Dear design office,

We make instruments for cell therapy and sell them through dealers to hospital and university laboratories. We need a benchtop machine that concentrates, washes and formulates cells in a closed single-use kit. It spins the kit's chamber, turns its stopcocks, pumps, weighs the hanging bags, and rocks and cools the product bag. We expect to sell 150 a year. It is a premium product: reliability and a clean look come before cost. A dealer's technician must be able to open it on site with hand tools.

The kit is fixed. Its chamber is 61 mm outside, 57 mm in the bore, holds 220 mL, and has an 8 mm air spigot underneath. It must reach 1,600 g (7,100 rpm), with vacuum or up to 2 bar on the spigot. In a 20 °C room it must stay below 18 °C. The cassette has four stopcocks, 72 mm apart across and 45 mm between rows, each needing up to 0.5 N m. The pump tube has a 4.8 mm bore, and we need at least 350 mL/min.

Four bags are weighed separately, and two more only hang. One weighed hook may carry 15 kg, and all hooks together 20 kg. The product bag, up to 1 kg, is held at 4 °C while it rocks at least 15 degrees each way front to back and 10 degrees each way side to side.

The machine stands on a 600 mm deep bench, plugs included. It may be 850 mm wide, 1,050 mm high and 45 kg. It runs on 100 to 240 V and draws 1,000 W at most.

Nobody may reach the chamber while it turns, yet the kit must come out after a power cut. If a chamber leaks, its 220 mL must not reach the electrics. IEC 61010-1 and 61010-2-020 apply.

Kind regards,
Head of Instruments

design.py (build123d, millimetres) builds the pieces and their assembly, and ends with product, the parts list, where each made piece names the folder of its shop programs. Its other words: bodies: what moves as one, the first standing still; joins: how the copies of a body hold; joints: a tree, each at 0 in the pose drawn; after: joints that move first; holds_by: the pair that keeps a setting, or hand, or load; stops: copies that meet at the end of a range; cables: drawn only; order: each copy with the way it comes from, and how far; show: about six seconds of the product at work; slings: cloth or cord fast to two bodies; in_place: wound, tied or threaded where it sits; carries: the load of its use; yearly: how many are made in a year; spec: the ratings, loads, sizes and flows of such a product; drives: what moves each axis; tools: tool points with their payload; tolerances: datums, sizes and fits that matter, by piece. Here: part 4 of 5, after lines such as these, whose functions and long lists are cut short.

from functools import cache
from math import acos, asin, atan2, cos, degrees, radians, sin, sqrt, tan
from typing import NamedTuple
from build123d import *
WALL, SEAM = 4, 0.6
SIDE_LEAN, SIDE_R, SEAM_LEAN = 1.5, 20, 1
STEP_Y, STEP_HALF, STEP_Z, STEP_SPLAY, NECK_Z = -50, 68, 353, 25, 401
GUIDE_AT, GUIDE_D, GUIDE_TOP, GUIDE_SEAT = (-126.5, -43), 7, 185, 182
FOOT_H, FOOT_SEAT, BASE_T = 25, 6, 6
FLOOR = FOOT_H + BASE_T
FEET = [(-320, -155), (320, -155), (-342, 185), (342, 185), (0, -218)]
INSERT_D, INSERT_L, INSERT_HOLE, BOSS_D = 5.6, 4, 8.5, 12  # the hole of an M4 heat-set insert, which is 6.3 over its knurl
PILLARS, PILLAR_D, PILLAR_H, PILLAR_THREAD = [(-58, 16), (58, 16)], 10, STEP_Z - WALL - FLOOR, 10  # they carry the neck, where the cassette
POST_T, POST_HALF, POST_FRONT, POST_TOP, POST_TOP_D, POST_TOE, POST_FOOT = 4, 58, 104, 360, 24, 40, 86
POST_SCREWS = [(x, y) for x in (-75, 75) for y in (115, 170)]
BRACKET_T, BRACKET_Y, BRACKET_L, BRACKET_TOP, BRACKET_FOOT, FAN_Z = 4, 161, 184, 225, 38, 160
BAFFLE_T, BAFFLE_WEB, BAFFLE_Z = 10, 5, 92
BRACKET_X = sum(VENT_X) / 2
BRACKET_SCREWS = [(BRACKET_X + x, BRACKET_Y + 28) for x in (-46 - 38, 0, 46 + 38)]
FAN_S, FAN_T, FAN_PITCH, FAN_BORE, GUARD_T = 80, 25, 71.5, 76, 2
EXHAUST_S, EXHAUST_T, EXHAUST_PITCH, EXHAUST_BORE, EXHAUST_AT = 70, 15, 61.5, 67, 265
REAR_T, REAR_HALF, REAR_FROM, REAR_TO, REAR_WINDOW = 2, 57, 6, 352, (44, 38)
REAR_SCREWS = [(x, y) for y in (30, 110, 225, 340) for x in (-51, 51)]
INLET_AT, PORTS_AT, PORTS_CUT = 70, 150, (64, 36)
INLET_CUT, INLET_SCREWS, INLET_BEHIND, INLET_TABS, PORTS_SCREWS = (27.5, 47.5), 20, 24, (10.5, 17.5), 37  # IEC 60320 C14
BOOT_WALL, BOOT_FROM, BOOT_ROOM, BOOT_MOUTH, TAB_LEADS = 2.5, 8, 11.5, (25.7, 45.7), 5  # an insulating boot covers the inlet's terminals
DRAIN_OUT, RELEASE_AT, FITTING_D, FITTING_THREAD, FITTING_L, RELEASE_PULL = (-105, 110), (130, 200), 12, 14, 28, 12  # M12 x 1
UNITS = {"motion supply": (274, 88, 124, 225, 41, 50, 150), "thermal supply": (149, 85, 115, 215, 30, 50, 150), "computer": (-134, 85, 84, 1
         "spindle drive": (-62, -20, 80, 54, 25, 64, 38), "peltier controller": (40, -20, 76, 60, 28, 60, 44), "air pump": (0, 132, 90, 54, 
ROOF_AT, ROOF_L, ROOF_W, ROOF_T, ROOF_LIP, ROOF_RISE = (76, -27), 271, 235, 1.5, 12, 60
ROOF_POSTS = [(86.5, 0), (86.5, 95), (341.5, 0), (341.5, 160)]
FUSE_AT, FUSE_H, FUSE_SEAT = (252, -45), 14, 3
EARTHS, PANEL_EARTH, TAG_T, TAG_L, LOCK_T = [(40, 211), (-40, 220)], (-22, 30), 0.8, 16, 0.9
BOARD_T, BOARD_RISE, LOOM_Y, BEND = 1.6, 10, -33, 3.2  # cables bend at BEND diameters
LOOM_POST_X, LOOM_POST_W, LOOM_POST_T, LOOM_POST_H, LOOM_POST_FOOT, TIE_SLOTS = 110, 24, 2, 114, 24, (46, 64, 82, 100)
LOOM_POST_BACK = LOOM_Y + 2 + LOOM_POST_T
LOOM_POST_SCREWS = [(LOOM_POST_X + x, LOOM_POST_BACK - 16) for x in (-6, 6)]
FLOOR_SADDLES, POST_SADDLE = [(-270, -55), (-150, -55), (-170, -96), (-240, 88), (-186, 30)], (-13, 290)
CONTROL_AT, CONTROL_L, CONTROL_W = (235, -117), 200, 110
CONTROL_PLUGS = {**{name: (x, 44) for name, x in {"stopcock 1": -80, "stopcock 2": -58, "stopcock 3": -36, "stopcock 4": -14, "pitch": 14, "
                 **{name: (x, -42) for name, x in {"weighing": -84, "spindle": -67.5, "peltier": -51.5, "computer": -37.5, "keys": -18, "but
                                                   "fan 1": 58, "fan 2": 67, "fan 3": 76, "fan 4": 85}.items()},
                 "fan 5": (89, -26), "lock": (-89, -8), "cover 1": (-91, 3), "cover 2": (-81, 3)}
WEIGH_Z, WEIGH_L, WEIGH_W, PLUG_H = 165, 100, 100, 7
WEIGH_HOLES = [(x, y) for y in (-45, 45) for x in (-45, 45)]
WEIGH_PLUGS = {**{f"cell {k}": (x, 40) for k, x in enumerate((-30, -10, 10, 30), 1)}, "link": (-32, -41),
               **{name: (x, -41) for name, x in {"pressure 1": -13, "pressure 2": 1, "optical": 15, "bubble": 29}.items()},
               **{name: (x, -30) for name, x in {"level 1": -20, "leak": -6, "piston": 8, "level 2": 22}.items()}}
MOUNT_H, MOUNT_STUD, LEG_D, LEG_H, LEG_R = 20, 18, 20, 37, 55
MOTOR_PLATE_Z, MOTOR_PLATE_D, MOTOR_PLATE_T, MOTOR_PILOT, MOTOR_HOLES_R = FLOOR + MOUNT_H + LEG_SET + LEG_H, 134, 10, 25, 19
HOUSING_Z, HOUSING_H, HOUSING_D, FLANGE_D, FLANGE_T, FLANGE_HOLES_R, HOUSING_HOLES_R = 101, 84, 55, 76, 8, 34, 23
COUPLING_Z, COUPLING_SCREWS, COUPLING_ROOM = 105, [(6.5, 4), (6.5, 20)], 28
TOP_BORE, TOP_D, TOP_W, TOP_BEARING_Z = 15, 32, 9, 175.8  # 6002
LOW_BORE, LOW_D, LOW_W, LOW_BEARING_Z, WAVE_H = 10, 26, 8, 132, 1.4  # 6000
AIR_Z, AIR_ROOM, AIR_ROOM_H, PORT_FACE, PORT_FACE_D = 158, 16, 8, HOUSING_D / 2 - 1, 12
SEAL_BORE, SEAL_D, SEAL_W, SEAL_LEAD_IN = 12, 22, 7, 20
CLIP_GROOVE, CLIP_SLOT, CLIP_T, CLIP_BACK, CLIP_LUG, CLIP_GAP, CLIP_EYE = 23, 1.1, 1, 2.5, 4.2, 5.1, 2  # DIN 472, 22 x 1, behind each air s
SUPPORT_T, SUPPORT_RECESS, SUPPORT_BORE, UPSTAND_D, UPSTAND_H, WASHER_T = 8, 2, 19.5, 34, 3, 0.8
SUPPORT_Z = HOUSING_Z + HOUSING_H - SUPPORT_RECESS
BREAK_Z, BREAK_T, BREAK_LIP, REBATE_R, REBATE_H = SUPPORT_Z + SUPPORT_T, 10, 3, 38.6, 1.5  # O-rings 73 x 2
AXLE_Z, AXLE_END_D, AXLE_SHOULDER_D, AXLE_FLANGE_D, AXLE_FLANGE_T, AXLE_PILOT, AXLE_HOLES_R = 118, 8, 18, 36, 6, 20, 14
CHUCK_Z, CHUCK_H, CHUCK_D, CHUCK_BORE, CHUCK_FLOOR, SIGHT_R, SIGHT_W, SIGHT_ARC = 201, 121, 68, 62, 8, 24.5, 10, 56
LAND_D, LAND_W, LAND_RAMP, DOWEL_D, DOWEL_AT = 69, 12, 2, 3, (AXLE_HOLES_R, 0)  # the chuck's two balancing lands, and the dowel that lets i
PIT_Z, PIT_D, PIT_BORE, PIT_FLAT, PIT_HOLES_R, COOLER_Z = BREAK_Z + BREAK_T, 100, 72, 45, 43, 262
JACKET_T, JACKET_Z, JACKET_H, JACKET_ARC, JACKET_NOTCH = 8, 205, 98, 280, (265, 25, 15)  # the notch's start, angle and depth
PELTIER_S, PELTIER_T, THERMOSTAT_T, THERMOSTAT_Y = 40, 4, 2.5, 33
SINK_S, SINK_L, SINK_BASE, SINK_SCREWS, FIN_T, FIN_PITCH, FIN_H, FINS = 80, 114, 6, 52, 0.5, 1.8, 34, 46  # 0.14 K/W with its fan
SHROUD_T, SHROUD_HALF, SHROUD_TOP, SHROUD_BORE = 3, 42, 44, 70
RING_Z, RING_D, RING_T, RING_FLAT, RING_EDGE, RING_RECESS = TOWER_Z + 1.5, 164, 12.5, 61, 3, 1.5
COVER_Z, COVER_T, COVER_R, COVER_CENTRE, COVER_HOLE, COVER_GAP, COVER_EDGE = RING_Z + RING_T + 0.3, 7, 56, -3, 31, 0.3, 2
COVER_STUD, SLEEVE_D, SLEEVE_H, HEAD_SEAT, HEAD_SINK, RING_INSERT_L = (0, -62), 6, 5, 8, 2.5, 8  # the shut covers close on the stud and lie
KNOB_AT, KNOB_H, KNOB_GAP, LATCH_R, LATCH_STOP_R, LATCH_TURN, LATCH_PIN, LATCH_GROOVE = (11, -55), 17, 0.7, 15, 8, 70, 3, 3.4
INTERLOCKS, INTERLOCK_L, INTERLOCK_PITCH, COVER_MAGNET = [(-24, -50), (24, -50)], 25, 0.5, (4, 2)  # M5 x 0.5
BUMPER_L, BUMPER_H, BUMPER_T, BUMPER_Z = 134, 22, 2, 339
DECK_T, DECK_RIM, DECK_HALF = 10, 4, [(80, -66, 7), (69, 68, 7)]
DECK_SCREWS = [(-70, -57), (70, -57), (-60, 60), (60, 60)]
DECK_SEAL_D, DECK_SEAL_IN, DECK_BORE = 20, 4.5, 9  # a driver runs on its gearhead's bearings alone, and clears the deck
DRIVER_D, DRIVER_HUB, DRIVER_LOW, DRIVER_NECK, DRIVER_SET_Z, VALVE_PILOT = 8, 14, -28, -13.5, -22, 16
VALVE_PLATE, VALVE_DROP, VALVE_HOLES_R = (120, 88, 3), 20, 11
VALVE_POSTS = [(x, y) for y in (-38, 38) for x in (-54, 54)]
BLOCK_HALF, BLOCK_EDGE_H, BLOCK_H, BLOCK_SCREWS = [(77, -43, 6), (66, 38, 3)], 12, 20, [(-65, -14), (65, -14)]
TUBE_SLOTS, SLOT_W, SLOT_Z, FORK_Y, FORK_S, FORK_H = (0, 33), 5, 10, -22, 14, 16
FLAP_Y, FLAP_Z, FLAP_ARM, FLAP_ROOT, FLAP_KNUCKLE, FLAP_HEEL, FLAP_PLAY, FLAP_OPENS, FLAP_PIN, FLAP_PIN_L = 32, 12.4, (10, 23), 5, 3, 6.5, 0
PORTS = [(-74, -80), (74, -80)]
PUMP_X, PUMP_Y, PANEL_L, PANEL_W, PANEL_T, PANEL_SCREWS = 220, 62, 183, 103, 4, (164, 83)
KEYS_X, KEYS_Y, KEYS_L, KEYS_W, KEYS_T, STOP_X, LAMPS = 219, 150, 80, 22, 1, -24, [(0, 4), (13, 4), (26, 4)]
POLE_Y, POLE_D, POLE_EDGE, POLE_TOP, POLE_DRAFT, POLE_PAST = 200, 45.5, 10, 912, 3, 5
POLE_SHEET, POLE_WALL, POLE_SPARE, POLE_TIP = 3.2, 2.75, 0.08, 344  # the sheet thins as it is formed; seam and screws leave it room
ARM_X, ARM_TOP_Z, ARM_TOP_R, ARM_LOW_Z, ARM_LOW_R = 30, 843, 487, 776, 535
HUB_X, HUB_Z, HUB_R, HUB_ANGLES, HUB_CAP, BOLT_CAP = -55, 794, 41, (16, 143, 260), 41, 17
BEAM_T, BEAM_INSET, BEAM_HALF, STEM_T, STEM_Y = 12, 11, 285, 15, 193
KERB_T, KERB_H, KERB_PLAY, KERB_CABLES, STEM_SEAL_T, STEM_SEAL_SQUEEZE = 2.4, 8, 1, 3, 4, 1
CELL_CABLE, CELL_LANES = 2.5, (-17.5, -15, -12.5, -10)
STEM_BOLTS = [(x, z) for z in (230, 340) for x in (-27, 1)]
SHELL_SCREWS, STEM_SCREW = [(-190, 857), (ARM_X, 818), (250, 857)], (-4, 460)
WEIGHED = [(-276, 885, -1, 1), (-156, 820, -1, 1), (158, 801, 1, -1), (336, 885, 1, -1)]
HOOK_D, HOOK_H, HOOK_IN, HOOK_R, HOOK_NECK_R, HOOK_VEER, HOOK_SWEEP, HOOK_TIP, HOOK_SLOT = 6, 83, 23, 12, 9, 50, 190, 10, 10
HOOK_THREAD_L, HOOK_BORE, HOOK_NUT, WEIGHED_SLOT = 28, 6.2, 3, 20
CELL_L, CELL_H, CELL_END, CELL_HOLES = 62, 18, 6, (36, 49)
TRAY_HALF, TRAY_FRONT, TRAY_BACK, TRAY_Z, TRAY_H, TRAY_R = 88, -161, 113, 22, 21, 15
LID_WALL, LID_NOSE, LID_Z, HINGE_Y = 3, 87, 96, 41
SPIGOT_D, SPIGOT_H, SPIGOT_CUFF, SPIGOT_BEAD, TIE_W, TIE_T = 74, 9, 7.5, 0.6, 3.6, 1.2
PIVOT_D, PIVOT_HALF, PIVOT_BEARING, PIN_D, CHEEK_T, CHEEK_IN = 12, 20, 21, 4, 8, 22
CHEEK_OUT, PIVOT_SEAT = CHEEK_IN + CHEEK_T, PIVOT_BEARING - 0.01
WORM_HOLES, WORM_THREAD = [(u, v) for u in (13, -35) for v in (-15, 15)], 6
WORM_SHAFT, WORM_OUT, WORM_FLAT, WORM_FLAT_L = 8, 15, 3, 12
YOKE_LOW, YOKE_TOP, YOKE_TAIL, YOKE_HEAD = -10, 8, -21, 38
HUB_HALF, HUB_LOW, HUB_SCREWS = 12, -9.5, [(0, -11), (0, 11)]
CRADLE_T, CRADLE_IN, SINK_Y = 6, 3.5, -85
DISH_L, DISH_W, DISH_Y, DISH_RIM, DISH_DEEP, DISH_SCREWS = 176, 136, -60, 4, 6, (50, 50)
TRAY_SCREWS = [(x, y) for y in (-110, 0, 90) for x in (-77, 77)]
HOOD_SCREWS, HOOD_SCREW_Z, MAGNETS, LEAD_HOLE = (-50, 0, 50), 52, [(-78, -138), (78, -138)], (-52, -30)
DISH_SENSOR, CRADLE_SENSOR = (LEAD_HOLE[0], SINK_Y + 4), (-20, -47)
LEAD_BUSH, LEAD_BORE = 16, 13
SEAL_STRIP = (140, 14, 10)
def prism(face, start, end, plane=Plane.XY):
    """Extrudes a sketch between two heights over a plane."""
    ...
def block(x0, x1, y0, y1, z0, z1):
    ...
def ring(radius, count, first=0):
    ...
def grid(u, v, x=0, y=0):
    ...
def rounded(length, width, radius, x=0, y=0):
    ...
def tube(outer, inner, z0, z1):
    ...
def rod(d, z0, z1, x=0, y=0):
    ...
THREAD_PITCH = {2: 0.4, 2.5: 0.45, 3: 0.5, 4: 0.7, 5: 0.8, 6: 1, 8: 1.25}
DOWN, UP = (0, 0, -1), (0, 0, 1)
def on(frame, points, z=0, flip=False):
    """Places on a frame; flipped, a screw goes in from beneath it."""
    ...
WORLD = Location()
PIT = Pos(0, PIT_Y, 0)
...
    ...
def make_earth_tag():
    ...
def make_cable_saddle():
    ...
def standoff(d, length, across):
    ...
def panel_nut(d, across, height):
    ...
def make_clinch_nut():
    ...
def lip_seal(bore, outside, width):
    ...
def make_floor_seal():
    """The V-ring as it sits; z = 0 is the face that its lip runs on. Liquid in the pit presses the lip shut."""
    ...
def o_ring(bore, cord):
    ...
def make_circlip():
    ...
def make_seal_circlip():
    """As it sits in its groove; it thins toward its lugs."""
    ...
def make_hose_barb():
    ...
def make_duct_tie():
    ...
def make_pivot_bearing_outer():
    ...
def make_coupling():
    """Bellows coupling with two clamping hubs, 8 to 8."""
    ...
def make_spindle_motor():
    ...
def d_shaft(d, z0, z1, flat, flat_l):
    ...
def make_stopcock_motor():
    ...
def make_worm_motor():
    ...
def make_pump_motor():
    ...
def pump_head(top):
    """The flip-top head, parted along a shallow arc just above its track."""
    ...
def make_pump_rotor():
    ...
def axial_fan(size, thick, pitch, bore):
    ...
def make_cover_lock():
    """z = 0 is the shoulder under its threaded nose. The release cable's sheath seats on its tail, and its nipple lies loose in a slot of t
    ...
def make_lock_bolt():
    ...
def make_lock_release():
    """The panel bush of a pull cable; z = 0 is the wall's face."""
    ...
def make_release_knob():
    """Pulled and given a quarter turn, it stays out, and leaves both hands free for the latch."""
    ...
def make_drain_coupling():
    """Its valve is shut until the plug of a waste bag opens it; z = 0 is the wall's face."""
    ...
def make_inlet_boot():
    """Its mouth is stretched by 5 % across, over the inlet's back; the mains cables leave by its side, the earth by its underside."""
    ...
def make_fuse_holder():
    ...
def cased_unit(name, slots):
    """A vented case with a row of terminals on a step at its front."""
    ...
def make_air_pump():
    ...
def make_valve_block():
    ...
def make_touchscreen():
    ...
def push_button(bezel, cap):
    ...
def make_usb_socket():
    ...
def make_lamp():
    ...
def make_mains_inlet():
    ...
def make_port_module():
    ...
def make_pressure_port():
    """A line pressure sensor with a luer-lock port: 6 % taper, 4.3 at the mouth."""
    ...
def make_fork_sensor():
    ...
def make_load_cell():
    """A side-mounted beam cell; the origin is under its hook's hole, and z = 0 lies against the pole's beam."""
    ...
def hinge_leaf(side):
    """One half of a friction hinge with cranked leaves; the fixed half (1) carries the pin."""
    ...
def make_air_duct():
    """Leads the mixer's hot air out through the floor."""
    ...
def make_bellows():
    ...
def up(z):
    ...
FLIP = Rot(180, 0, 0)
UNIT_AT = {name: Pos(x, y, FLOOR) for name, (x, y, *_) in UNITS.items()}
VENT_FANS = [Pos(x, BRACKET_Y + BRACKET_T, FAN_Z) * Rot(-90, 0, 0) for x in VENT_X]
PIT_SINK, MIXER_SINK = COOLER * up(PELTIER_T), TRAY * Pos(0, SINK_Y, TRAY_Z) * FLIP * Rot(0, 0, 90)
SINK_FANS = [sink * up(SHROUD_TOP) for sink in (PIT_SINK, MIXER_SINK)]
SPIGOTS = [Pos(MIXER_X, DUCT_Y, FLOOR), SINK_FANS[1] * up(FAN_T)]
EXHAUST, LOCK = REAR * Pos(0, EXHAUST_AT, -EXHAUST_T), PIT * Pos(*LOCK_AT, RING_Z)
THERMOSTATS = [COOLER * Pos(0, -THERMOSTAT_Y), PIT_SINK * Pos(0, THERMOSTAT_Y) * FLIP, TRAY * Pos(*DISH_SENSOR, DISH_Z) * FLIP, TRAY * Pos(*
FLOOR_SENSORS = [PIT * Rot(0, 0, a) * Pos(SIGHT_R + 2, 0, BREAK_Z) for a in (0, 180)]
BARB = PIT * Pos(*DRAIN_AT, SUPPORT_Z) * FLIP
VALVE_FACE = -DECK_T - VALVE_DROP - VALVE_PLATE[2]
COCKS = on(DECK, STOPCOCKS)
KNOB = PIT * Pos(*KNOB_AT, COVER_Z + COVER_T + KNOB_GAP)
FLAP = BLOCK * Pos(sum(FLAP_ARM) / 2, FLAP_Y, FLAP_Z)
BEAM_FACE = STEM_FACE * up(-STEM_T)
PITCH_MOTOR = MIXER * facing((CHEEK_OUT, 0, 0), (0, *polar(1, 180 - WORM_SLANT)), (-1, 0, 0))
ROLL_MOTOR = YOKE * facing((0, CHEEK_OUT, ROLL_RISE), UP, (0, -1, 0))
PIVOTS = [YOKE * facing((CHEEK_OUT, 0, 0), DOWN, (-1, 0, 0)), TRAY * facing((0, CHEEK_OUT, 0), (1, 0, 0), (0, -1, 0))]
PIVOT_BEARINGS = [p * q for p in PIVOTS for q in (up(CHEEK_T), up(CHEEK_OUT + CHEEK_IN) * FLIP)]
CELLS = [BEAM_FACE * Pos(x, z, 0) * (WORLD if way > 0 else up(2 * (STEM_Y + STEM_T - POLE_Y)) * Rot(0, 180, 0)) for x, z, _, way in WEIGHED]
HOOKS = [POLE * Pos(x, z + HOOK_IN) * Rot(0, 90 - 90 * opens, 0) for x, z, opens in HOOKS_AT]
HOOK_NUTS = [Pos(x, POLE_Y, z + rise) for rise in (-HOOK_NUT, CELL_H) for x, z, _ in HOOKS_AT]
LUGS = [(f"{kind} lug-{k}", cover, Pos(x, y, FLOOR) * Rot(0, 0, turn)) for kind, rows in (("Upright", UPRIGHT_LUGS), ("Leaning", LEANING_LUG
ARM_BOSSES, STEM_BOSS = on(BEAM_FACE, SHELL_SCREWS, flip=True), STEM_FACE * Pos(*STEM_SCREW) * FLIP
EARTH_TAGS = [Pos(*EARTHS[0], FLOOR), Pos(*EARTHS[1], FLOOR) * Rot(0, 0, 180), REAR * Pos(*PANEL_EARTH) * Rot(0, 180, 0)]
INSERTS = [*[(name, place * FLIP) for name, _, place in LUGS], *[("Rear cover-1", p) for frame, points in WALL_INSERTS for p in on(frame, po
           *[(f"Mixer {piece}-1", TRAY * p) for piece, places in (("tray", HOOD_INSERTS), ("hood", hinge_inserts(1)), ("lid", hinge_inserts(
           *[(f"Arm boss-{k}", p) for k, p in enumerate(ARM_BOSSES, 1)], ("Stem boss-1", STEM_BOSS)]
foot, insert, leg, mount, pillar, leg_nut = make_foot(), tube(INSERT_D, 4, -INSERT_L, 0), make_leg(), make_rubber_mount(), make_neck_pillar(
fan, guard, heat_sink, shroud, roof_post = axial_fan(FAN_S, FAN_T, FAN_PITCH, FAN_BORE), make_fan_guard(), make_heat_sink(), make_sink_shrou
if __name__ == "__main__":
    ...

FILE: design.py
    board_post, valve_post, clinch_nut, button_nut, port_nut = standoff(3, BOARD_RISE, 5.5), standoff(4, VALVE_DROP, 7), make_clinch_nut(), panel_nut(16, 19, 3), panel_nut(8, 13, 4)
    peltier, thermostat = prism(rounded(PELTIER_S, PELTIER_S, 0.5), 0, PELTIER_T), block(-5, 5, -7, 7, 0, THERMOSTAT_T)
    cheek_pin, pivot_pin, latch_pin = spring_pin(16), spring_pin(YOKE_TOP - YOKE_LOW), rod(LATCH_PIN, 0, 10)
    thrust_washer, sealing_washer, floor_sensor = tube(10, SLEEVE_D + 0.1, 0, 0.3), tube(9, 4.3, 0, WASHER_T), block(-7, 7, -5, 5, 0, 5)
    air_seal, break_ring, cover_magnet = lip_seal(SEAL_BORE, SEAL_D, SEAL_W), o_ring(73, 2), rod(COVER_MAGNET[0], 0, COVER_MAGNET[1])
    hook_nut, fan_nut, cheek_head = panel_nut(HOOK_D, 10, HOOK_NUT), panel_nut(3, 5.5, 2.4), tapping_screw(6.5)
    ring_insert, sleeve, interlock, interlock_nut = tube(INSERT_D, 4, -RING_INSERT_L, 0), tube(SLEEVE_D - 0.04, 4.2, 0, SLEEVE_H), rod(5, -INTERLOCK_L, 0), panel_nut(5, 8, 2.5)
    earth_tag, lock_washer, saddle, socket_nut, mount_nut = make_earth_tag(), tube(7.6, 4.1, 0, LOCK_T), make_cable_saddle(), lock_nut(3, 5.5, 2.4, 4), lock_nut(6, 10, 5.2, 7)
    stopcock_motor, stopcock_shaft, driver = make_stopcock_motor(), d_shaft(6, -12, 16, 2.5, 12), make_stopcock_driver()
    deck_seal, port, fork, lamp = lip_seal(DRIVER_D, DECK_SEAL_D, 5), make_pressure_port(), make_fork_sensor(), make_lamp()
    cell, hook, bolt_cap, level_sensor, magnet = make_load_cell(), make_hook(), make_bolt_cap(), rod(8, 0.2, 8), rod(6, 0, 3)
    cheek, worm_motor, worm_shaft, pivot_shaft = make_pitch_cheek(), make_worm_motor(), d_shaft(WORM_SHAFT, -28, WORM_OUT, WORM_FLAT, WORM_FLAT_L), make_pivot_shaft()
    pivot_outer, pivot_inner, shim, fixed_leaf, moving_leaf = make_pivot_bearing_outer(), tube(14.9, PIVOT_D, -3.9, 1.1), tube(15, PIVOT_D + 0.1, 1.15, 1.95), hinge_leaf(1), hinge_leaf(-1)
    seal_circlip, spigot, duct_tie, fitting_nut = make_seal_circlip(), make_duct_spigot(), make_duct_tie(), panel_nut(FITTING_D, 18, 6)
    upright_lug, leaning_lug, arm_boss = make_upright_lug(), make_leaning_lug(), make_arm_boss()
    assembly = Compound(children=[
        up(FOOT_H) * make_base_plate(),  # Base plate-1
        *[p * foot for p in on(WORLD, FEET, FOOT_H)],  # Foot
        *[p * cap_screw(6, 12) for p in on(WORLD, FEET, FOOT_H - FOOT_SEAT, True)],  # Foot screw
        up(FLOOR) * make_pole_post(),  # Pole post-1
        *[p * cap_screw(6, 10) for p in on(WORLD, POST_SCREWS, FLOOR + POST_T)],  # Post screw
        *[p * clinch_nut for p in on(STEM_FACE, STEM_BOLTS, POST_T)],  # Clinch nut
        Pos(BRACKET_X, BRACKET_Y, FLOOR) * make_fan_bracket(),  # Fan bracket-1
        *[p * button_screw(4, 10) for p in on(WORLD, BRACKET_SCREWS, FLOOR + BRACKET_T)],  # Bracket screw
        Pos(BRACKET_X, BRACKET_Y, BAFFLE_Z) * Rot(90, 0, 0) * make_fan_baffle(),  # Fan baffle-1
        *[p * fan for p in VENT_FANS + SINK_FANS],  # Fan
        SINK_FANS[0] * up(FAN_T) * guard,  # Fan guard-1
        *[p * cap_screw(4, 30) for frame in VENT_FANS + SINK_FANS for p in on(frame, grid(FAN_PITCH, FAN_PITCH), FAN_T + GUARD_T * (frame in SINK_FANS))],  # Fan screw
        UNIT_AT["motion supply"] * cased_unit("motion supply", 14),  # Motion supply-1
        UNIT_AT["thermal supply"] * cased_unit("thermal supply", 14),  # Thermal supply-1
        UNIT_AT["computer"] * cased_unit("computer", 12),  # Computer-1
        UNIT_AT["spindle drive"] * cased_unit("spindle drive", 3),  # Spindle drive-1
        UNIT_AT["peltier controller"] * cased_unit("peltier controller", 4),  # Peltier controller-1
        UNIT_AT["air pump"] * make_air_pump(),  # Air pump-1
        UNIT_AT["valve block"] * make_valve_block(),  # Valve block-1
        *[p * cap_screw(4, 10) for p in on(WORLD, UNIT_SCREWS, FOOT_H, True)],  # Unit screw
        *[p * roof_post for p in on(WORLD, ROOF_POSTS, FLOOR)],  # Roof standoff
        Pos(*ROOF_AT, FLOOR + ROOF_RISE) * make_drip_roof(),  # Drip roof-1
        *[p * button_screw(4, 8) for p in on(WORLD, ROOF_POSTS, FLOOR + ROOF_RISE + ROOF_T)],  # Roof screw
        Pos(*FUSE_AT, FLOOR) * make_fuse_holder(),  # Fuse holder-1
        Pos(*FUSE_AT, FLOOR + FUSE_SEAT) * cap_screw(3, 8),  # Fuse holder screw-1
        *[p * pillar for p in on(WORLD, PILLARS, FLOOR)],  # Neck pillar
        *[p * cap_screw(4, 14) for p in on(WORLD, PILLARS, FOOT_H, True)],  # Pillar screw
        *[p * button_screw(4, 12) for p in on(BLOCK, PILLARS)],  # Neck screw
        *[p * earth_tag for p in EARTH_TAGS],  # Earth terminal
        *[p * up(TAG_T) * lock_washer for p in EARTH_TAGS],  # Earth washer
        *[p * button_screw(4, 8) for p in on(WORLD, EARTHS, FLOOR + TAG_T + LOCK_T) + on(REAR, [PANEL_EARTH], REAR_T)],  # Earth screw
        EARTH_TAGS[2] * up(TAG_T + LOCK_T) * panel_nut(4, 7, 3.2),  # Earth nut-1
        Pos(LOOM_POST_X, LOOM_POST_BACK, FLOOR) * Rot(0, 0, 180) * make_loom_post(),  # Loom post-1
        *[p * button_screw(4, 8) for p in on(WORLD, LOOM_POST_SCREWS, FLOOR + LOOM_POST_T)],  # Loom post screw
        *[p * saddle for p in on(WORLD, FLOOR_SADDLES, FLOOR) + on(STEM_FACE, [POST_SADDLE], POST_T)],  # Cable saddle
        *[p * board_post for p in on(WORLD, CONTROL_POSTS, FLOOR) + on(WEIGH, WEIGH_HOLES)],  # Board standoff
        Pos(*CONTROL_AT, FLOOR + BOARD_RISE) * make_control_board(),  # Control board-1
        WEIGH * up(BOARD_RISE) * make_weighing_board(),  # Weighing board-1
        *[p * up(BOARD_RISE + BOARD_T) * cap_screw(3, 8) for p in on(WORLD, CONTROL_POSTS, FLOOR) + on(WEIGH, WEIGH_HOLES)],  # Board screw

        *[p * mount for p in on(PIT, MOUNTS, FLOOR)],  # Rubber mount
        *[p * mount_nut for p in on(PIT, MOUNTS, FOOT_H, True)],  # Mount nut
        *[p * leg for p in on(PIT, MOUNTS, MOTOR_PLATE_Z - LEG_H)],  # Leg
        *[p * leg_nut for p in on(PIT, MOUNTS, MOTOR_PLATE_Z - LEG_H, True)],  # Leg nut
        PIT * up(MOTOR_PLATE_Z) * make_motor_plate(),  # Motor plate-1
        *[p * cap_screw(6, 20) for p in on(PIT, MOUNTS, MOTOR_PLATE_Z + MOTOR_PLATE_T)],  # Leg screw
        PIT * up(MOTOR_PLATE_Z) * make_spindle_motor(),  # Spindle motor-1
        PIT * up(MOTOR_PLATE_Z) * rod(8, -51, 22),  # Spindle motor rotor-1
        *[p * sunk_screw(4, 14) for p in on(PIT, ring(MOTOR_HOLES_R, 4, 45), HOUSING_Z)],  # Spindle motor screw
        PIT * up(COUPLING_Z) * make_coupling(),  # Coupling-1
        *[PIT * Pos(x, -2.5, COUPLING_Z + z) * Rot(90, 0, 0) * cap_screw(2.5, 8) for x, z in COUPLING_SCREWS],  # Coupling screw
        PIT * up(HOUSING_Z) * make_bearing_housing(),  # Bearing housing-1
        *[p * cap_screw(4, 14) for p in on(PIT, ring(FLANGE_HOLES_R, 4), MOTOR_PLATE_Z, True)],  # Housing screw
        PIT * Pos(0, PORT_FACE, AIR_Z) * Rot(-90, 0, 0) * (rod(5, -4, 0) + rod(9, 0, 16) - rod(2.5, -5, 17) - rod(4, 4, 17)),  # Air fitting-1
        PIT * up(HOUSING_Z + AIR_LOW) * FLIP * air_seal,  # Lower air seal-1
        PIT * up(HOUSING_Z + AIR_TOP) * air_seal,  # Upper air seal-1
        *[PIT * up(HOUSING_Z + z) * seal_circlip for z in (AIR_LOW - SEAL_W - CLIP_T, AIR_TOP + SEAL_W)],  # Seal circlip
        PIT * up(TOP_BEARING_Z) * tube(TOP_D, 20.8, 0, TOP_W),  # Spindle bearing outer-1
        PIT * up(TOP_BEARING_Z) * tube(20.4, TOP_BORE, 0, TOP_W),  # Spindle bearing inner-1
        PIT * up(LOW_BEARING_Z) * tube(LOW_D, 15.5, 0, LOW_W),  # Lower bearing outer-1
        PIT * up(LOW_BEARING_Z) * tube(15.1, LOW_BORE, 0, LOW_W),  # Lower bearing inner-1
        PIT * up(LOW_BEARING_Z + LOW_W) * make_wave_washer(),  # Preload washer-1
        PIT * up(LOW_BEARING_Z - 1) * make_circlip(),  # Circlip-1
        PIT * up(SUPPORT_Z) * make_support_plate(),  # Support plate-1
        PIT * up(SUPPORT_Z + COUNTERFACE) * make_floor_seal(),  # Floor seal-1
        *[p * sealing_washer for p in on(PIT, ring(HOUSING_HOLES_R, 4, 45), BREAK_Z)],  # Sealing washer
        *[p * button_screw(4, 16) for p in on(PIT, ring(HOUSING_HOLES_R, 4, 45), BREAK_Z + WASHER_T)],  # Support screw
        FLOOR_SENSORS[0] * floor_sensor,  # Piston sensor-1
        FLOOR_SENSORS[1] * floor_sensor,  # Leak sensor-1
        BARB * make_hose_barb(),  # Hose barb-1
        PIT * up(AXLE_Z) * make_axle(),  # Axle-1
        PIT * Pos(*DOWEL_AT, AXLE_Z + FLANGE_UNDER) * rod(DOWEL_D, 0, 10),  # Chuck dowel-1
        PIT * up(CHUCK_Z + 1.5) * o_ring(7.5, 2),  # Spigot O-ring-1
        PIT * up(CHUCK_Z) * make_chuck(),  # Chuck-1
        *[p * sunk_screw(4, 14) for p in on(PIT, ring(AXLE_HOLES_R, 4, 45), CHUCK_Z + CHUCK_FLOOR)],  # Chuck screw
        PIT * up(CHUCK_Z + sum(GRIP_GROOVE[1:]) / 2) * o_ring(61, 2.5),  # Grip O-ring-1
        PIT * up(BREAK_Z) * make_thermal_break(),  # Thermal break-1
        *[PIT * up(z) * break_ring for z in (BREAK_Z + REBATE_H / 2, PIT_Z - REBATE_H / 2)],  # Pit O-ring
        PIT * up(PIT_Z) * make_pit(),  # Pit-1
        *[p * cap_screw(4, 25) for p in on(PIT, ring(PIT_HOLES_R, 4, 45), SUPPORT_Z, True)],  # Pit screw
        PIT * up(JACKET_Z) * make_pit_jacket(),  # Pit jacket-1
        COOLER * make_cooler_insulation(),  # Cooler insulation-1
        *[p * peltier for p in [COOLER, *on(TRAY, [(k * PELTIER_S / 2, SINK_Y) for k in (-1, 1)], CRADLE_TOP)]],  # Peltier element
        *[p * thermostat for p in THERMOSTATS],  # Temperature sensor
        *[p * heat_sink for p in (PIT_SINK, MIXER_SINK)],  # Heat sink
        *[p * shroud for p in (PIT_SINK, MIXER_SINK)],  # Sink shroud
        *[p * cap_screw(4, 18) for p in on(PIT_SINK, SINK_EARS, SINK_BASE + SHROUD_T)],  # Pit sink screw
        PIT * up(RING_Z) * make_pit_ring(),  # Pit ring-1
        PIT * up(RING_Z) * make_ring_gasket(),  # Ring gasket-1
        *[p * sunk_screw(4, 20) for p in on(PIT, ring(PIT_HOLES_R, 4, 45), RING_Z + RING_T)],  # Ring screw
        *[p * ring_insert for p in on(PIT, COVER_POSTS, RING_Z + RING_T)],  # Ring insert
        *[p * interlock for p in on(PIT, INTERLOCKS, RING_Z + RING_T - 0.3)],  # Cover interlock
        *[p * interlock_nut for p in on(PIT, INTERLOCKS, RING_Z, True)],  # Interlock nut
        LOCK * make_cover_lock(),  # Cover lock-1
        LOCK * make_lock_bolt(),  # Lock bolt-1
        RELEASE * make_lock_release(),  # Lock release-1
        RELEASE * make_release_knob(),  # Release knob-1
        DRAIN * make_drain_coupling(),  # Drain coupling-1
        *[p * up(-WALL) * FLIP * fitting_nut for p in (RELEASE, DRAIN)],  # Fitting nut
        PIT * up(COVER_Z) * make_left_pit_cover(),  # Left pit cover-1
        PIT * up(COVER_Z) * make_right_pit_cover(),  # Right pit cover-1
        *[p * cover_magnet for p in on(PIT, INTERLOCKS, COVER_Z + MAGNET_SEAT[1] - COVER_MAGNET[1])],  # Cover magnet
        *[p * thrust_washer for p in on(PIT, COVER_PIVOTS, RING_Z + RING_T)],  # Thrust washer
        *[p * sleeve for p in on(PIT, COVER_POSTS, RING_Z + RING_T)],  # Cover sleeve
        *[p * button_screw(4, 12) for p in on(PIT, COVER_POSTS, RING_Z + RING_T + SLEEVE_H)],  # Sleeve screw
        KNOB * up(KNOB_RECESS - SHOULDER_L) * FLIP * make_shoulder_screw(),  # Shoulder screw-1
        *[p * latch_pin for p in on(PIT, [LATCH_PIN_AT, LATCH_STOP_AT], COVER_Z + 0.5)],  # Latch pin
        KNOB * up(-KNOB_GAP) * tube(9, 4.3, 0, 0.5),  # Latch washer-1
        KNOB * make_latch_knob(),  # Latch knob-1

        WORLD * make_mixer_cover(),  # Mixer cover-1
        WORLD * make_front_cover(),  # Front cover-1
        WORLD * make_rear_cover(),  # Rear cover-1
        WORLD * seam_seals()[0],  # Left seam seal-1
        WORLD * seam_seals()[1],  # Right seam seal-1
        WORLD * side_seal(-1),  # Front side seal-1
        WORLD * side_seal(1),  # Rear side seal-1
        Pos(*GUIDE_AT) * make_tube_guide(),  # Tube guide-1
        Pos(*GUIDE_AT, GUIDE_SEAT) * tapping_screw(13),  # Guide screw-1
        *[p * upright_lug for name, _, p in LUGS if "Upright" in name],  # Upright lug
        *[p * leaning_lug for name, _, p in LUGS if "Leaning" in name],  # Leaning lug
        *[p * insert for _, p in INSERTS],  # Insert
        *[p * cap_screw(4, 12) for p in on(WORLD, LUG_SCREWS, FOOT_H, True)],  # Cover screw
        WORLD * make_left_trim_strip(),  # Left trim strip-1
        WORLD * make_right_trim_strip(),  # Right trim strip-1
        WORLD * make_rear_trim_strip(),  # Rear trim strip-1
        Pos(0, STEP_Y, BUMPER_Z) * Rot(90 - SIDE_LEAN, 0, 0) * make_cover_bumper(),  # Cover bumper-1
        REAR * make_rear_panel(),  # Rear panel-1
        *[p * button_screw(4, 8) for p in on(REAR, REAR_SCREWS, REAR_T)],  # Rear screw
        REAR * Pos(0, INLET_AT, REAR_T) * make_mains_inlet(),  # Mains inlet-1
        REAR * Pos(0, INLET_AT, REAR_T) * make_inlet_boot(),  # Inlet boot-1
        REAR * Pos(0, PORTS_AT, REAR_T) * make_port_module(),  # Port module-1
        *[p * sunk_screw(3, 10) for p in on(REAR, REAR_FIXINGS[:2], REAR_T + 3)],  # Inlet screw
        *[p * cap_screw(3, 10) for p in on(REAR, REAR_FIXINGS[2:], REAR_T + 2)],  # Socket screw
        *[p * socket_nut for p in on(REAR, REAR_FIXINGS, 0, True)],  # Socket nut
        EXHAUST * axial_fan(EXHAUST_S, EXHAUST_T, EXHAUST_PITCH, EXHAUST_BORE),  # Exhaust fan-1
        *[p * button_screw(3, 20) for p in on(REAR, EXHAUST_SCREWS, REAR_T)],  # Exhaust screw
        *[p * fan_nut for p in on(REAR, EXHAUST_SCREWS, -EXHAUST_T, True)],  # Exhaust nut

        SCREEN * up(-WALL) * make_touchscreen(),  # Touchscreen-1
        POWER * push_button(28, 18),  # Power button-1
        USB * make_usb_socket(),  # USB socket-1
        KEYS * make_key_plate(),  # Key plate-1
        KEYS * Pos(STOP_X, 0, KEYS_T) * push_button(19, 16),  # Stop button-1
        *[p * up(-WALL) * FLIP * button_nut for p in (POWER, USB, KEYS * Pos(STOP_X, 0))],  # Button nut
        *[p * lamp for p in on(KEYS, LAMPS, -WALL - 1)],  # Lamp
        PANEL * up(SEAT_FLOOR) * make_panel_gasket(),  # Panel gasket-1
        PANEL * up(-PANEL_T) * make_pump_panel(),  # Pump panel-1
        *[p * sunk_screw(4, 10) for p in on(PANEL, grid(*PANEL_SCREWS))],  # Panel screw
        HEAD * up(-PANEL_T) * make_pump_motor(),  # Pump motor-1
        HEAD * up(-PANEL_T) * d_shaft(5, -44, 24, 2, 20),  # Pump motor shaft-1
        *[p * sunk_screw(3, 8) for p in on(PANEL, NEMA_SCREWS)],  # Pump motor screw
        HEAD * pump_head(False),  # Pump head-1
        HEAD * pump_head(True),  # Pump head top-1
        HEAD * make_pump_rotor(),  # Pump rotor-1
        *[p * cap_screw(3, 10) for p in on(PANEL, HEAD_SCREWS_AT, -PANEL_T, True)],  # Pump head screw

        DECK * up(SEAT_FLOOR) * make_deck_gasket(),  # Deck gasket-1
        DECK * make_valve_deck(),  # Valve deck-1
        *[p * sunk_screw(4, 10) for p in on(DECK, DECK_SCREWS)],  # Deck screw
        *[p * up(-DECK_SEAL_IN) * deck_seal for p in COCKS],  # Deck seal
        *[p * driver for p in COCKS],  # Stopcock driver
        *[p * Pos(6.5, 0, DRIVER_SET_Z) * Rot(0, 90, 0) * set_screw(3, 4) for p in COCKS],  # Driver set screw
        *[p * up(VALVE_FACE) * stopcock_motor for p in COCKS],  # Stopcock motor
        *[p * up(VALVE_FACE) * stopcock_shaft for p in COCKS],  # Stopcock motor shaft

        DECK * up(VALVE_FACE) * make_valve_motor_plate(),  # Valve motor plate-1
        *[p * cap_screw(3, 6) for p in on(DECK, VALVE_SCREWS, -DECK_T - VALVE_DROP)],  # Stopcock motor screw
        *[p * valve_post for p in on(DECK, VALVE_POSTS, -DECK_T, True)],  # Valve standoff
        *[p * button_screw(4, 10) for p in on(DECK, VALVE_POSTS, VALVE_FACE, True)],  # Valve plate screw
        DECK * CATCHES[0] * make_rear_catch(),  # Rear catch-1
        DECK * CATCHES[1] * make_front_catch(),  # Front catch-1
        *[p * cap_screw(2, 6) for p in on(DECK, CATCH_SCREWS_AT)],  # Catch screw
        *[p * port for p in on(DECK, PORTS)],  # Pressure port
        *[p * port_nut for p in on(DECK, PORTS, -WALL, True)],  # Port nut
        BLOCK * make_sensor_block(),  # Sensor block-1
        *[p * sunk_screw(4, 16) for p in on(BLOCK, BLOCK_SCREWS, BLOCK_EDGE_H)],  # Block screw
        BLOCK * Pos(TUBE_SLOTS[0], FORK_Y) * fork,  # Optical sensor-1
        BLOCK * Pos(TUBE_SLOTS[1], FORK_Y) * fork,  # Bubble sensor-1
        BLOCK * make_sensor_flap(),  # Sensor flap-1
        FLAP * Pos(-FLAP_PIN_L / 2, 0, 0) * Rot(0, 90, 0) * rod(FLAP_PIN, 0, FLAP_PIN_L),  # Flap pin-1
        DRIPS[0] * make_left_drip_holder(),  # Left drip holder-1
        DRIPS[1] * make_right_drip_holder(),  # Right drip holder-1
        *[p * level_sensor for p in DRIPS],  # Level sensor
        *[p * sunk_screw(4, 14) for frame, points in zip(DRIPS, DRIP_SCREWS) for p in on(frame, points, 8)],  # Holder screw
        *[DRIPS[1] * p * cheek_head for p in CHEEK_SEATS],  # Holder cheek screw

        BEAM_FACE * make_pole_stem(),  # Pole stem-1
        up(NECK_Z + KERB_H - STEM_SEAL_SQUEEZE) * make_stem_collar(),  # Stem collar-1
        BEAM_FACE * up(-BEAM_T) * make_pole_beam(),  # Pole beam-1
        *[p * cap_screw(8, 25) for p in on(STEM_FACE, HUB_BOLTS)],  # Hub bolt
        *[p * cap_screw(6, 25) for p in on(BEAM_FACE, STEM_BOLTS, 0, True)],  # Stem bolt
        *[p * cell for p in CELLS],  # Load cell
        BEAM_FACE * Pos(*BAR_AT) * make_hook_bar(),  # Hook bar-1
        *[p * cap_screw(4, 25) for p in on(STEM_FACE, CELL_SCREWS, 1) + on(STEM_FACE, BAR_SCREWS)],  # Cell screw
        POLE * make_front_pole_shell(),  # Front pole shell-1
        POLE * make_rear_pole_shell(),  # Rear pole shell-1
        *[p * arm_boss for p in ARM_BOSSES],  # Arm boss
        STEM_BOSS * make_stem_boss(),  # Stem boss-1
        BEAM_FACE * Pos(*STEM_SCREW) * make_stem_spacer(),  # Stem spacer-1
        *[p * button_screw(4, 20) for p in on(POLE, SHELL_SCREWS, -POLE_D / 2 - POLE_SPARE, True)],  # Shell screw
        POLE * Pos(*STEM_SCREW, -POLE_D / 2 - POLE_SPARE) * FLIP * button_screw(4, 35),  # Stem screw-1
        POLE * Pos(HUB_X, HUB_Z, POLE_D / 2 + POLE_SPARE) * make_hub_cap(),  # Hub cap-1
        *[p * bolt_cap for p in on(POLE, HUB_BOLTS, POLE_D / 2 + POLE_SPARE)],  # Bolt cap
        *[p * hook for p in HOOKS],  # Hook
        *[p * hook_nut for p in HOOK_NUTS],  # Hook nut

        *[MIXER * Plane.YZ.offset(x).location * cheek for x in (CHEEK_IN, -CHEEK_OUT)],  # Pitch cheek
        *[p * cheek_pin for p in on(WORLD, CHEEK_PINS_AT, FOOT_H, True)],  # Cheek pin
        *[p * cap_screw(4, 14) for p in on(WORLD, CHEEK_SCREWS_AT, FOOT_H, True)],  # Cheek screw
        *[p * worm_motor for p in (PITCH_MOTOR, ROLL_MOTOR)],  # Mixer motor
        *[p * worm_shaft for p in PIVOTS],  # Mixer motor shaft
        *[p * sunk_screw(4, 12) for p in on(PITCH_MOTOR, WORM_HOLES, CHEEK_T) + on(ROLL_MOTOR, WORM_HOLES[:2], CHEEK_T)],  # Mixer motor screw
        *[p * cap_screw(4, 12) for p in on(ROLL_MOTOR, WORM_HOLES[2:], CHEEK_T)],  # Yoke screw
        YOKE * make_gimbal_yoke(),  # Gimbal yoke-1
        TRAY * make_roll_hub(),  # Roll hub-1
        *[p * pivot_shaft for p in PIVOTS],  # Pivot shaft
        *[p * Pos(-YOKE_LOW, 0, CHEEK_OUT) * Rot(0, 90, 0) * pivot_pin for p in PIVOTS],  # Pivot pin
        *[p * pivot_outer for p in PIVOT_BEARINGS],  # Pivot bearing outer
        *[p * pivot_inner for p in PIVOT_BEARINGS],  # Pivot bearing inner
        *[p * shim for p in PIVOT_BEARINGS],  # Pivot shim
        MIXER * make_bellows(),  # Bellows-1
        WORLD * make_air_duct(),  # Air duct-1
        *[p * spigot for p in SPIGOTS],  # Duct spigot
        *[p * button_screw(4, 8) for p in on(WORLD, DUCT_SCREWS, FLOOR + GUARD_T)],  # Spigot screw
        *[p * up((GUARD_T + SPIGOT_CUFF - TIE_W) / 2) * duct_tie for p in SPIGOTS],  # Duct tie
        TRAY * up(TRAY_Z) * make_cradle_plate(),  # Cradle plate-1
        TRAY * Pos(*LEAD_HOLE, TRAY_Z) * (tube(LEAD_BUSH, LEAD_BORE, 0, CRADLE_T) + tube(LEAD_BUSH + 3, LEAD_BORE, -1.5, 0)),  # Cable bush-1
        *[p * sunk_screw(5, 14) for p in on(TRAY, HUB_SCREWS, CRADLE_TOP)],  # Cradle screw
        *[p * cap_screw(4, 14) for p in on(MIXER_SINK, SINK_EARS, SINK_BASE + SHROUD_T)],  # Mixer sink screw
        TRAY * up(CRADLE_TOP) * make_dish_insulation(),  # Dish insulation-1
        TRAY * Pos(0, DISH_Y, DISH_Z) * make_mixer_dish(),  # Mixer dish-1
        *[p * sunk_screw(4, 14) for p in on(TRAY, DISH_SCREWS_AT, DISH_Z + DISH_FLOOR)],  # Dish screw
        TRAY * make_mixer_tray(),  # Mixer tray-1
        TRAY * Pos(0, DISH_Y, RIM_Z - LID_WALL) * make_dish_seal(),  # Dish seal-1
        *[p * sunk_screw(4, 20) for p in on(TRAY, TRAY_SCREWS, RIM_Z)],  # Tray screw
        TRAY * make_mixer_hood(),  # Mixer hood-1
        *[TRAY * p * button_screw(4, 8) for p in HOOD_FACE],  # Hood screw
        TRAY * make_mixer_lid(),  # Mixer lid-1
        *[TRAY * p * fixed_leaf for p in HINGES],  # Hinge fixed leaf
        *[TRAY * p * moving_leaf for p in HINGES],  # Hinge moving leaf
        *[TRAY * p * up(1.5) * button_screw(4, 8) for p in hinge_inserts(1) + hinge_inserts(-1)],  # Hinge screw
        *[p * magnet for z in (RIM_Z - 3, RIM_Z + 0.3) for p in on(TRAY, MAGNETS, z)],  # Lid magnet
        TRAY * Pos(0, TRAY_FRONT + LID_WALL + SEAL_STRIP[1] / 2, RIM_Z + 0.3) * make_tube_seal(),  # Tube seal-1
    ])


# ================================================================ product
def each(name, first=1, last=0):
    return [f"{name}-{k}" for k in range(first, (last or first) + 1)]


def one(*names):
    return [f"{name}-1" for name in names]


def point(frame, x=0, y=0, z=0):
    return [round(v, 3) for v in (frame * Pos(x, y, z)).position]


def way(frame, x=0, y=0, z=1):
    return [round(v, 6) for v in (frame * Pos(x, y, z)).position - frame.position]


def put(copies, frm=UP, travel=40):
    return {"put": copies, "from": list(frm), "travel": travel}


def tied(copy):
    return {"put": [copy], "in_place": "tied"}


def group(name, first, *steps):
    return {"group": name, "steps": [{"put": [first]}, *steps]}


def made(name, material, finish, **more):
    return {name: {"folder": name.lower().replace(" ", "_"), "material": material, "finish": finish, **more}}


def bought(what, grams, finish, material=None, **more):
    return {"bought": what, "grams": grams, "finish": finish, **({"material": material} if material else {}), **more}


def threads(d, points, z0, z1, male=False, pitch=None):
    return [{"male": male, "d": d, "pitch": pitch or THREAD_PITCH[d], "from": [x, y, z0], "to": [x, y, z1]} for x, y in points]


def unit(name, what, grams, finish="aluminium"):
    return bought(what, grams, finish, threads=threads(4, grid(*UNITS[name][5:]), 0, 5))


def inserts_of(piece):
    return [f"Insert-{k}" for k, (host, _) in enumerate(INSERTS, 1) if host.startswith(piece)]


def set_inserts(piece):
    """One step for the inserts that go in the same way."""
    steps = {}
    for k, (host, place) in enumerate(INSERTS, 1):
        if host == f"{piece}-1":
            steps.setdefault(tuple(way(place)), []).append(f"Insert-{k}")
    return [put(copies, frm, 8) for frm, copies in steps.items()]


def lugged(cover, frm, *fittings):
    """A cover takes its lugs and fittings aside, is set on the base plate and screwed from beneath."""
    lugs = [(k, name) for k, (name, host, _) in enumerate(LUGS, 1) if host == cover]
    return [group(f"{cover} cover", f"{cover} cover-1", put([name for _, name in lugs], DOWN), put([f"Insert-{k}" for k, _ in lugs], DOWN), *fittings),
            put([f"@{cover} cover"], frm, 400), put([f"Cover screw-{k}" for k, _ in lugs], DOWN)]


def pairs(first, second, how):
    return [[a, b, how] for a, b in zip(first, second * len(first) if len(second) == 1 else second)]


def cable(d, *runs, finish="black rubber", bend=BEND):
    """Each run is the corners of a way that is tied to the frame, or (body, corners); the cable hangs free between runs."""
    through = []
    for run in runs:
        body, corners = run if isinstance(run[0], str) else ("frame", run)
        corners = [Vector(p) for p in corners]
        legs = [(b - a).normalized() for a, b in zip(corners, corners[1:])]
        marks = [(corners[0], legs[0])]
        for corner, before, after in zip(corners[1:], legs, legs[1:]):
            back = bend * d * tan(radians(before.get_angle(after) / 2))
            marks += [(corner - before * back, before), (corner + after * back, after)]
        for place, heading in [*marks, (corners[-1], legs[-1])]:
            if not through or (place - Vector(through[-1][1])).length > 1:
                through.append([body, [round(v, 2) for v in place], [round(v, 4) for v in heading]])
    return {"d": d, "finish": finish, "through": through}


def out(frame, x, y, z, by, along=UP):
    """A lead's first two points."""
    return [point(frame, x, y, z), point(frame, *[a + by * b for a, b in zip((x, y, z), along)])]


def control_plug(name, z):
    x, y = (a + b for a, b in zip(CONTROL_AT, CONTROL_PLUGS[name]))
    return [(x, y, z), (x, y, FLOOR + BOARD_RISE + BOARD_T + PLUG_H)]


def to_control(name, x, z, y=LOOM_Y):
    """Along the loom behind the control board, and down onto a plug."""
    plug = control_plug(name, z)
    return [(x, y, z), (plug[0][0], y, z), *plug]


def weigh_plug(name, by):
    return out(WEIGH, *WEIGH_PLUGS[name], BOARD_RISE + BOARD_T + PLUG_H, by)[::-1]


def to_weighing(name, x, y, z):
    """Down the tower, and back onto a plug."""
    plug = weigh_plug(name, 0)[0]
    return [(x, y, z), (x, y, plug[2]), *weigh_plug(name, 14)]


def terminal(name, x, z):
    """Down onto the row of terminals at a unit's front."""
    u, v, _, width, height = UNITS[name][:5]
    return [(u + x, v - width / 2 + 7, z), (u + x, v - width / 2 + 7, FLOOR + height - 12)]


def mains_cable(name, tab, z):
    """From the inlet in under the drip roof."""
    start, y = point(REAR, -4.4, INLET_AT + tab, INLET_LEADS), ROOF_AT[1] + ROOF_W - 7
    return cable(5, [start, (30, *start[1:]), (ROOF_AT[0] - 14, y, z), (UNITS[name][0] + 40, y, z), *terminal(name, 40, z)], finish="grey rubber")


def fuse_end(side, z):
    return [(FUSE_AT[0] + 14 * side, FUSE_AT[1], height) for height in (z, FLOOR + FUSE_H)]


def ring_cable(d, start, name, y, z):
    """From under the pit ring down the tower's right side."""
    return cable(d, [*start, (72, y, start[-1][2]), (72, y, z), *control_plug(name, z)])


def tag_lead(k, by):
    return out(EARTH_TAGS[k], -TAG_L, 0, 2.4, by, LEFT)


def cell_cable(k, arm_x, hub):
    """Along the arm, down the stem, and close against it through the collar."""
    x, low, _, run = WEIGHED[k - 1]
    y, close, lane = STEM_Y - 8.5, STEM_Y - CELL_CABLE / 2, CELL_LANES[k - 1]
    start = [(x + 29 * run, depth, low + CELL_H / 2) for depth in (STEM_Y, y)]
    arm = [(u, y, arm_z(u, ARM_LOW_Z, ARM_LOW_R) + 14) for u in arm_x]
    neck, plug = [(lane - 3, y, 448), (lane, close, 424), (lane, close, 390), (lane, y, 368)], weigh_plug(f"cell {k}", 14)
    return cable(CELL_CABLE, [*start, *arm, *[(u, y, z) for u, z in hub], *neck, (lane, y, 262), (plug[0][0], plug[0][1], 232), *plug])


def stopcock_cable(k, z):
    start = out(COCKS[k - 1], 0, 0, VALVE_FACE - 84, 14, DOWN)
    x = start[0][0] * (1.25 if k < 3 else 1.35)
    return cable(3.5, [*start, (x, 70 + 12 * (k > 2), 200), (x, 70 + 12 * (k > 2), z), *to_control(f"stopcock {k}", x, z)])


def tray_cable(d, start, rest):
    """From the tray down inside the bellows, and along the floor."""
    corners = [point(TRAY, *p) for p in start]
    return cable(d, ("tray", corners), [(corners[-1][0] + 10, rest[0][1], FLOOR + 6), *rest])


def through_bush(x, y):
    return [(x, y, PELTIER_LEAD_Z), (x, y, TRAY_Z - 10), (x + 10, y, -4), (x + 10, y, -12)]


PELTIER_LEAD_Z, FAN_LEAD_Z = CRADLE_TOP + PELTIER_T / 2, TRAY_Z - SHROUD_TOP - 8
# One lead for the cradle's sensor and two for each element, as (x, y where it starts, its lane to the bush); then the dish's sensor
TRAY_LEADS = [*[[(x, y, PELTIER_LEAD_Z), (x, LEAD_HOLE[1] + lane, PELTIER_LEAD_Z), *through_bush(LEAD_HOLE[0] + 1, LEAD_HOLE[1] + lane)]
                for x, y, lane in [(CRADLE_SENSOR[0], CRADLE_SENSOR[1] + 7, -4), *[(x, SINK_Y + PELTIER_S / 2, lane) for x, lane in zip((-7, -3, 3, 7), (-2, 0, 2, 4))]]],
              [(LEAD_HOLE[0] - 3, DISH_SENSOR[1] + 7, PELTIER_LEAD_Z), *through_bush(LEAD_HOLE[0] - 3, LEAD_HOLE[1])]]
ORIGIN, INLET_LEADS = [(0, 0)], REAR_T - INLET_BEHIND - TAB_LEADS
FRONT, BACK, LEFT, RIGHT = (0, -1, 0), (0, 1, 0), (-1, 0, 0), (1, 0, 0)
DECK_UP, DECK_DOWN, PANEL_UP, PANEL_DOWN, TRAY_UP, TRAY_DOWN = (way(frame, z=k) for frame in (DECK, PANEL, TRAY) for k in (1, -1))
ROLL_BACK, ROLL_FRONT = way(YOKE, 0, 1, 0), way(YOKE, 0, -1, 0)
ALUMINIUM, STAINLESS, WHITE, BLACK = "aluminium 6061-T6", "stainless steel 304", "white paint", "black plastic"
SPINDLE_MOTOR = "brushless servo motor 57 mm, 24 V 150 W, 7100 rpm, 0.2 N m, with Hall sensors and encoder"
STOPCOCK_MOTOR = "planetary gear motor 28 mm, 24 V, 60 rpm, 0.6 N m, with absolute encoder on its output, 0 to 5 V"
PUMP_MOTOR = "stepper motor NEMA 17 x 48, 24 V 2 A, 0.55 N m, with encoder"
PUMP_HEAD = "flip-top peristaltic pump head, four rollers, for 4.8 mm bore tube, 1 mL a turn"
MIXER_MOTOR = "worm gear motor 24 V 10 rpm, 3.5 N m, 58 x 40, shaft 8 mm, self-locking, with absolute encoder on its output, 0 to 5 V"
PIVOT_BEARING_NAME = "flanged ball bearing F6801-2RS, 12 x 21 x 5"
HINGE = "concealed torque hinge 40 mm, 0.5 N m, with stop, for M4"
# The lock's 9.6 ohm coil has the full 24 V for 0.2 s: 2400 ampere turns draw the coned plunger with about 8 N at 11 mm, against its 2 N spring
COVER_LOCK = "solenoid bolt 19 x 38 with coned plunger, 3 mm bolt of stainless 420 hardened to 50 HRC, M6 nose, 11 mm stroke, 24 V 4 W holding, 2.5 A pull-in, locked by its spring, with bolt contact and cable stop"
LOCK_RELEASE = "turn-to-lock pull cable with knob, panel bush M12 x 1, 4 mm lined sheath, 12 mm travel"
HOOK_THREAD = [{"male": True, "d": HOOK_D, "pitch": THREAD_PITCH[HOOK_D], "from": [0, 0, 0], "to": [0, -HOOK_THREAD_L, 0]}]
# Medium thread lock goes on every screw of the centrifuge, the pit covers and the mixer's drives, on set screws and on the hooks.
SCREWS = {"ISO4762 M2x6": ["Catch screw"], "ISO4762 M2.5x8": ["Coupling screw"], "ISO4762 M3x6": ["Stopcock motor screw"], "ISO4762 M3x8": ["Board screw", "Fuse holder screw"],
          "ISO4762 M3x10": ["Socket screw", "Pump head screw"],
          "ISO4762 M4x10": ["Unit screw"], "ISO4762 M4x12": ["Cover screw", "Yoke screw"], "ISO4762 M4x14": ["Housing screw", "Cheek screw", "Mixer sink screw", "Pillar screw"],
          "ISO4762 M4x18": ["Pit sink screw"], "ISO4762 M4x25": ["Pit screw"], "ISO4762 M4x30": ["Fan screw"],
          "ISO4762 M6x10": ["Post screw"], "ISO4762 M6x12": ["Foot screw"], "ISO4762 M6x20": ["Leg screw"], "ISO4762 M6x25": ["Stem bolt"], "ISO4762 M8x25": ["Hub bolt"],
          "ISO7380 M3x20": ["Exhaust screw"], "ISO7380 M4x8": ["Earth screw", "Loom post screw", "Roof screw", "Rear screw", "Hood screw", "Hinge screw", "Spigot screw"],
          "ISO7380 M4x10": ["Bracket screw", "Valve plate screw"], "ISO7380 M4x12": ["Sleeve screw", "Neck screw"],
          "ISO7380 M4x16": ["Support screw"], "ISO7380 M4x20": ["Shell screw"], "ISO7380 M4x35": ["Stem screw"],
          "ISO10642 M3x8": ["Pump motor screw"], "ISO10642 M3x10": ["Inlet screw"], "ISO10642 M4x10": ["Deck screw", "Panel screw"], "ISO10642 M4x12": ["Mixer motor screw"],
          "ISO10642 M4x14": ["Spindle motor screw", "Chuck screw", "Holder screw"], "ISO10642 M4x16": ["Block screw"], "ISO10642 M4x20": ["Ring screw"],
          "ISO10642 M5x14": ["Cradle screw"], "ISO4026 M3x4": ["Driver set screw"], "TAPPING 2.2x6.5": ["Holder cheek screw"], "TAPPING 2.2x13": ["Guide screw"]}

product = {
    "name": "Sefia S-2000 automated cell processing system",
    "yearly": 150,
    "pieces": {
        **made("Mixer cover", "PC-ABS V0", WHITE),
        **made("Front cover", "PC-ABS V0", WHITE),
        **made("Rear cover", "PC-ABS V0", WHITE),
        **made("Upright lug", "ABS", "white plastic"),
        **made("Leaning lug", "ABS", "white plastic"),
        **made("Base plate", "mild steel S235", "zinc steel"),
        **made("Pole post", "mild steel S235", "zinc steel"),
        **made("Fan bracket", "aluminium 5052-H32", "aluminium"),
        **made("Loom post", "aluminium 5052-H32", "aluminium"),
        **made("Rear panel", "aluminium 5052-H32", WHITE),
        **made("Control board", "FR4", "green plastic"),
        **made("Weighing board", "FR4", "green plastic"),
        **made("Leg", ALUMINIUM, "aluminium"),
        **made("Motor plate", ALUMINIUM, "aluminium"),
        **made("Bearing housing", ALUMINIUM, "aluminium"),
        **made("Support plate", ALUMINIUM, "aluminium"),
        **made("Axle", "stainless steel 420", "stainless steel"),
        **made("Chuck", ALUMINIUM, "black anodised aluminium"),
        **made("Thermal break", "phenolic laminate", "brown plastic"),
        **made("Pit", ALUMINIUM, "black anodised aluminium"),
        **made("Pit jacket", "foam", "black foam"),
        **made("Cooler insulation", "foam", "black foam"),
        **made("Heat sink", "aluminium 6063-T6", "aluminium"),
        **made("Pit ring", "acetal (POM)", "white plastic"),
        **made("Left pit cover", "stainless steel 303", "stainless steel"),
        **made("Right pit cover", "stainless steel 303", "stainless steel"),
        **made("Latch knob", ALUMINIUM, "aluminium"),
        **made("Cover bumper", "rubber EPDM", "#55575a rubber"),
        **made("Valve deck", ALUMINIUM, WHITE),
        **made("Valve motor plate", "aluminium 5052-H32", "aluminium"),
        **made("Stopcock driver", "stainless steel 303", "stainless steel"),
        **made("Rear catch", "PA12", WHITE),
        **made("Front catch", "PA12", WHITE),
        **made("Sensor block", "PA12", WHITE),
        **made("Sensor flap", "PA12", "#b6b8ba paint"),
        **made("Left drip holder", "PA12", WHITE),
        **made("Right drip holder", "PA12", WHITE),
        **made("Pump panel", "aluminium 5052-H32", WHITE),
        **made("Key plate", "ABS", "white plastic"),
        **made("Pole stem", ALUMINIUM, "aluminium"),
        **made("Pole beam", ALUMINIUM, "aluminium"),
        **made("Front pole shell", "ABS", "white plastic"),
        **made("Rear pole shell", "ABS", "white plastic"),
        **made("Arm boss", "ABS", "white plastic"),
        **made("Stem boss", "ABS", "white plastic"),
        **made("Stem spacer", "ABS", "white plastic"),
        **made("Hub cap", "ABS", BLACK),
        **made("Bolt cap", "ABS", BLACK),
        **made("Hook bar", ALUMINIUM, "aluminium"),
        **made("Hook", STAINLESS, "stainless steel", threads=HOOK_THREAD),
        **made("Pitch cheek", ALUMINIUM, "aluminium"),
        **made("Gimbal yoke", ALUMINIUM, "aluminium"),
        **made("Roll hub", ALUMINIUM, "aluminium"),
        **made("Pivot shaft", "stainless steel 420", "stainless steel"),
        **made("Cradle plate", ALUMINIUM, "aluminium"),
        **made("Dish insulation", "foam", "black foam"),
        **made("Mixer dish", ALUMINIUM, "aluminium"),
        **made("Mixer tray", "PA12", WHITE),
        **made("Mixer hood", "PA12", WHITE),
        **made("Mixer lid", "PA12", WHITE),
        **made("Tube seal", "foam", "black foam"),
        **made("Tube guide", "PA12", WHITE),
        **made("Neck pillar", ALUMINIUM, "aluminium"),
        **made("Drip roof", "aluminium 5052-H32", "aluminium"),
        **made("Sink shroud", "aluminium 5052-H32", "aluminium"),
        **made("Deck gasket", "foam", "#c8c8c8 foam"),
        **made("Panel gasket", "foam", "#c8c8c8 foam"),
        **made("Stem collar", "foam", "black foam"),
        **made("Duct spigot", "PA12", "white plastic"),
        **{name: {"bought": what, "finish": "stainless steel"} for what, names in SCREWS.items() for name in names},
        "Cell screw": {"bought": "ISO4762 M4x25", "finish": "blackened steel"},  # class 12.9, tightened to 4 N m on dry faces: friction holds each cell level
        **{name: bought(f"self-sealing countersunk socket screw M4 x {length}, stainless, with a silicone O-ring under its head", grams, "stainless steel", STAINLESS,
                        threads=threads(4, ORIGIN, -2.5, -length, True)) for name, length, grams in (("Dish screw", 14, 1.5), ("Tray screw", 20, 2))},
        "Insert": bought("brass heat-set insert M4 x 4, 6.3 over the knurl, for a 5.6 hole", 0.4, "brass", threads=threads(4, ORIGIN, 0, -INSERT_L)),
        "Ring insert": bought("brass heat-set insert M4 x 8, 6.3 over the knurl, for a 5.6 hole", 0.8, "brass", threads=threads(4, ORIGIN, 0, -RING_INSERT_L)),
        "Clinch nut": {"bought": "CLINCH M6"},
        "Socket nut": {"bought": "ISO10511 M3"},
        "Mount nut": {"bought": "ISO7040 M6"},
        "Leg nut": {"bought": "ISO4035 M6"},
        "Fitting nut": {"bought": "ISO4035 M12x1"},
        "Earth nut": {"bought": "ISO4032 M4"},
        "Exhaust nut": {"bought": "ISO4032 M3"},
        "Hook nut": {"bought": "ISO4035 M6", "finish": "stainless steel"},
        "Sealing washer": {"bought": "NYLON M4"},
        "Earth washer": bought("spring lock washer M4, DIN 127 B, 4.1 x 7.6 x 0.9", 0.2, "stainless steel", "spring steel"),
        "Cheek pin": bought("slotted spring pin ISO 8752 4 x 16, heavy duty, 11.24 kN", 0.9, "oiled spring steel", "spring steel"),
        "Pivot pin": bought("slotted spring pin ISO 8752 4 x 18, heavy duty, 11.24 kN", 1, "oiled spring steel", "spring steel"),
        "Latch pin": {"bought": "ISO2338 3x10"},
        "Chuck dowel": {"bought": "ISO2338 3x10"},
        "Flap pin": {"bought": "ISO2338 2x24"},
        "Latch washer": {"bought": "DIN137 M4"},
        "Lid magnet": {"bought": "MAGNET 6x3"},
        "Cover magnet": {"bought": "MAGNET 4x2"},
        "Lamp": {"bought": "LED 3", "finish": "green plastic"},
        "Pit O-ring": {"bought": "ORING 73x2", "material": "rubber EPDM"},
        "Grip O-ring": {"bought": "ORING 61x2.5", "material": "rubber EPDM"},
        "Spigot O-ring": {"bought": "ORING 7.5x2", "material": "rubber NBR"},
        "Spindle bearing outer": {"bought": "BEARING 6002"},
        "Spindle bearing inner": {"bought": "BEARING 6002"},
        "Lower bearing outer": {"bought": "BEARING 6000"},
        "Lower bearing inner": {"bought": "BEARING 6000"},
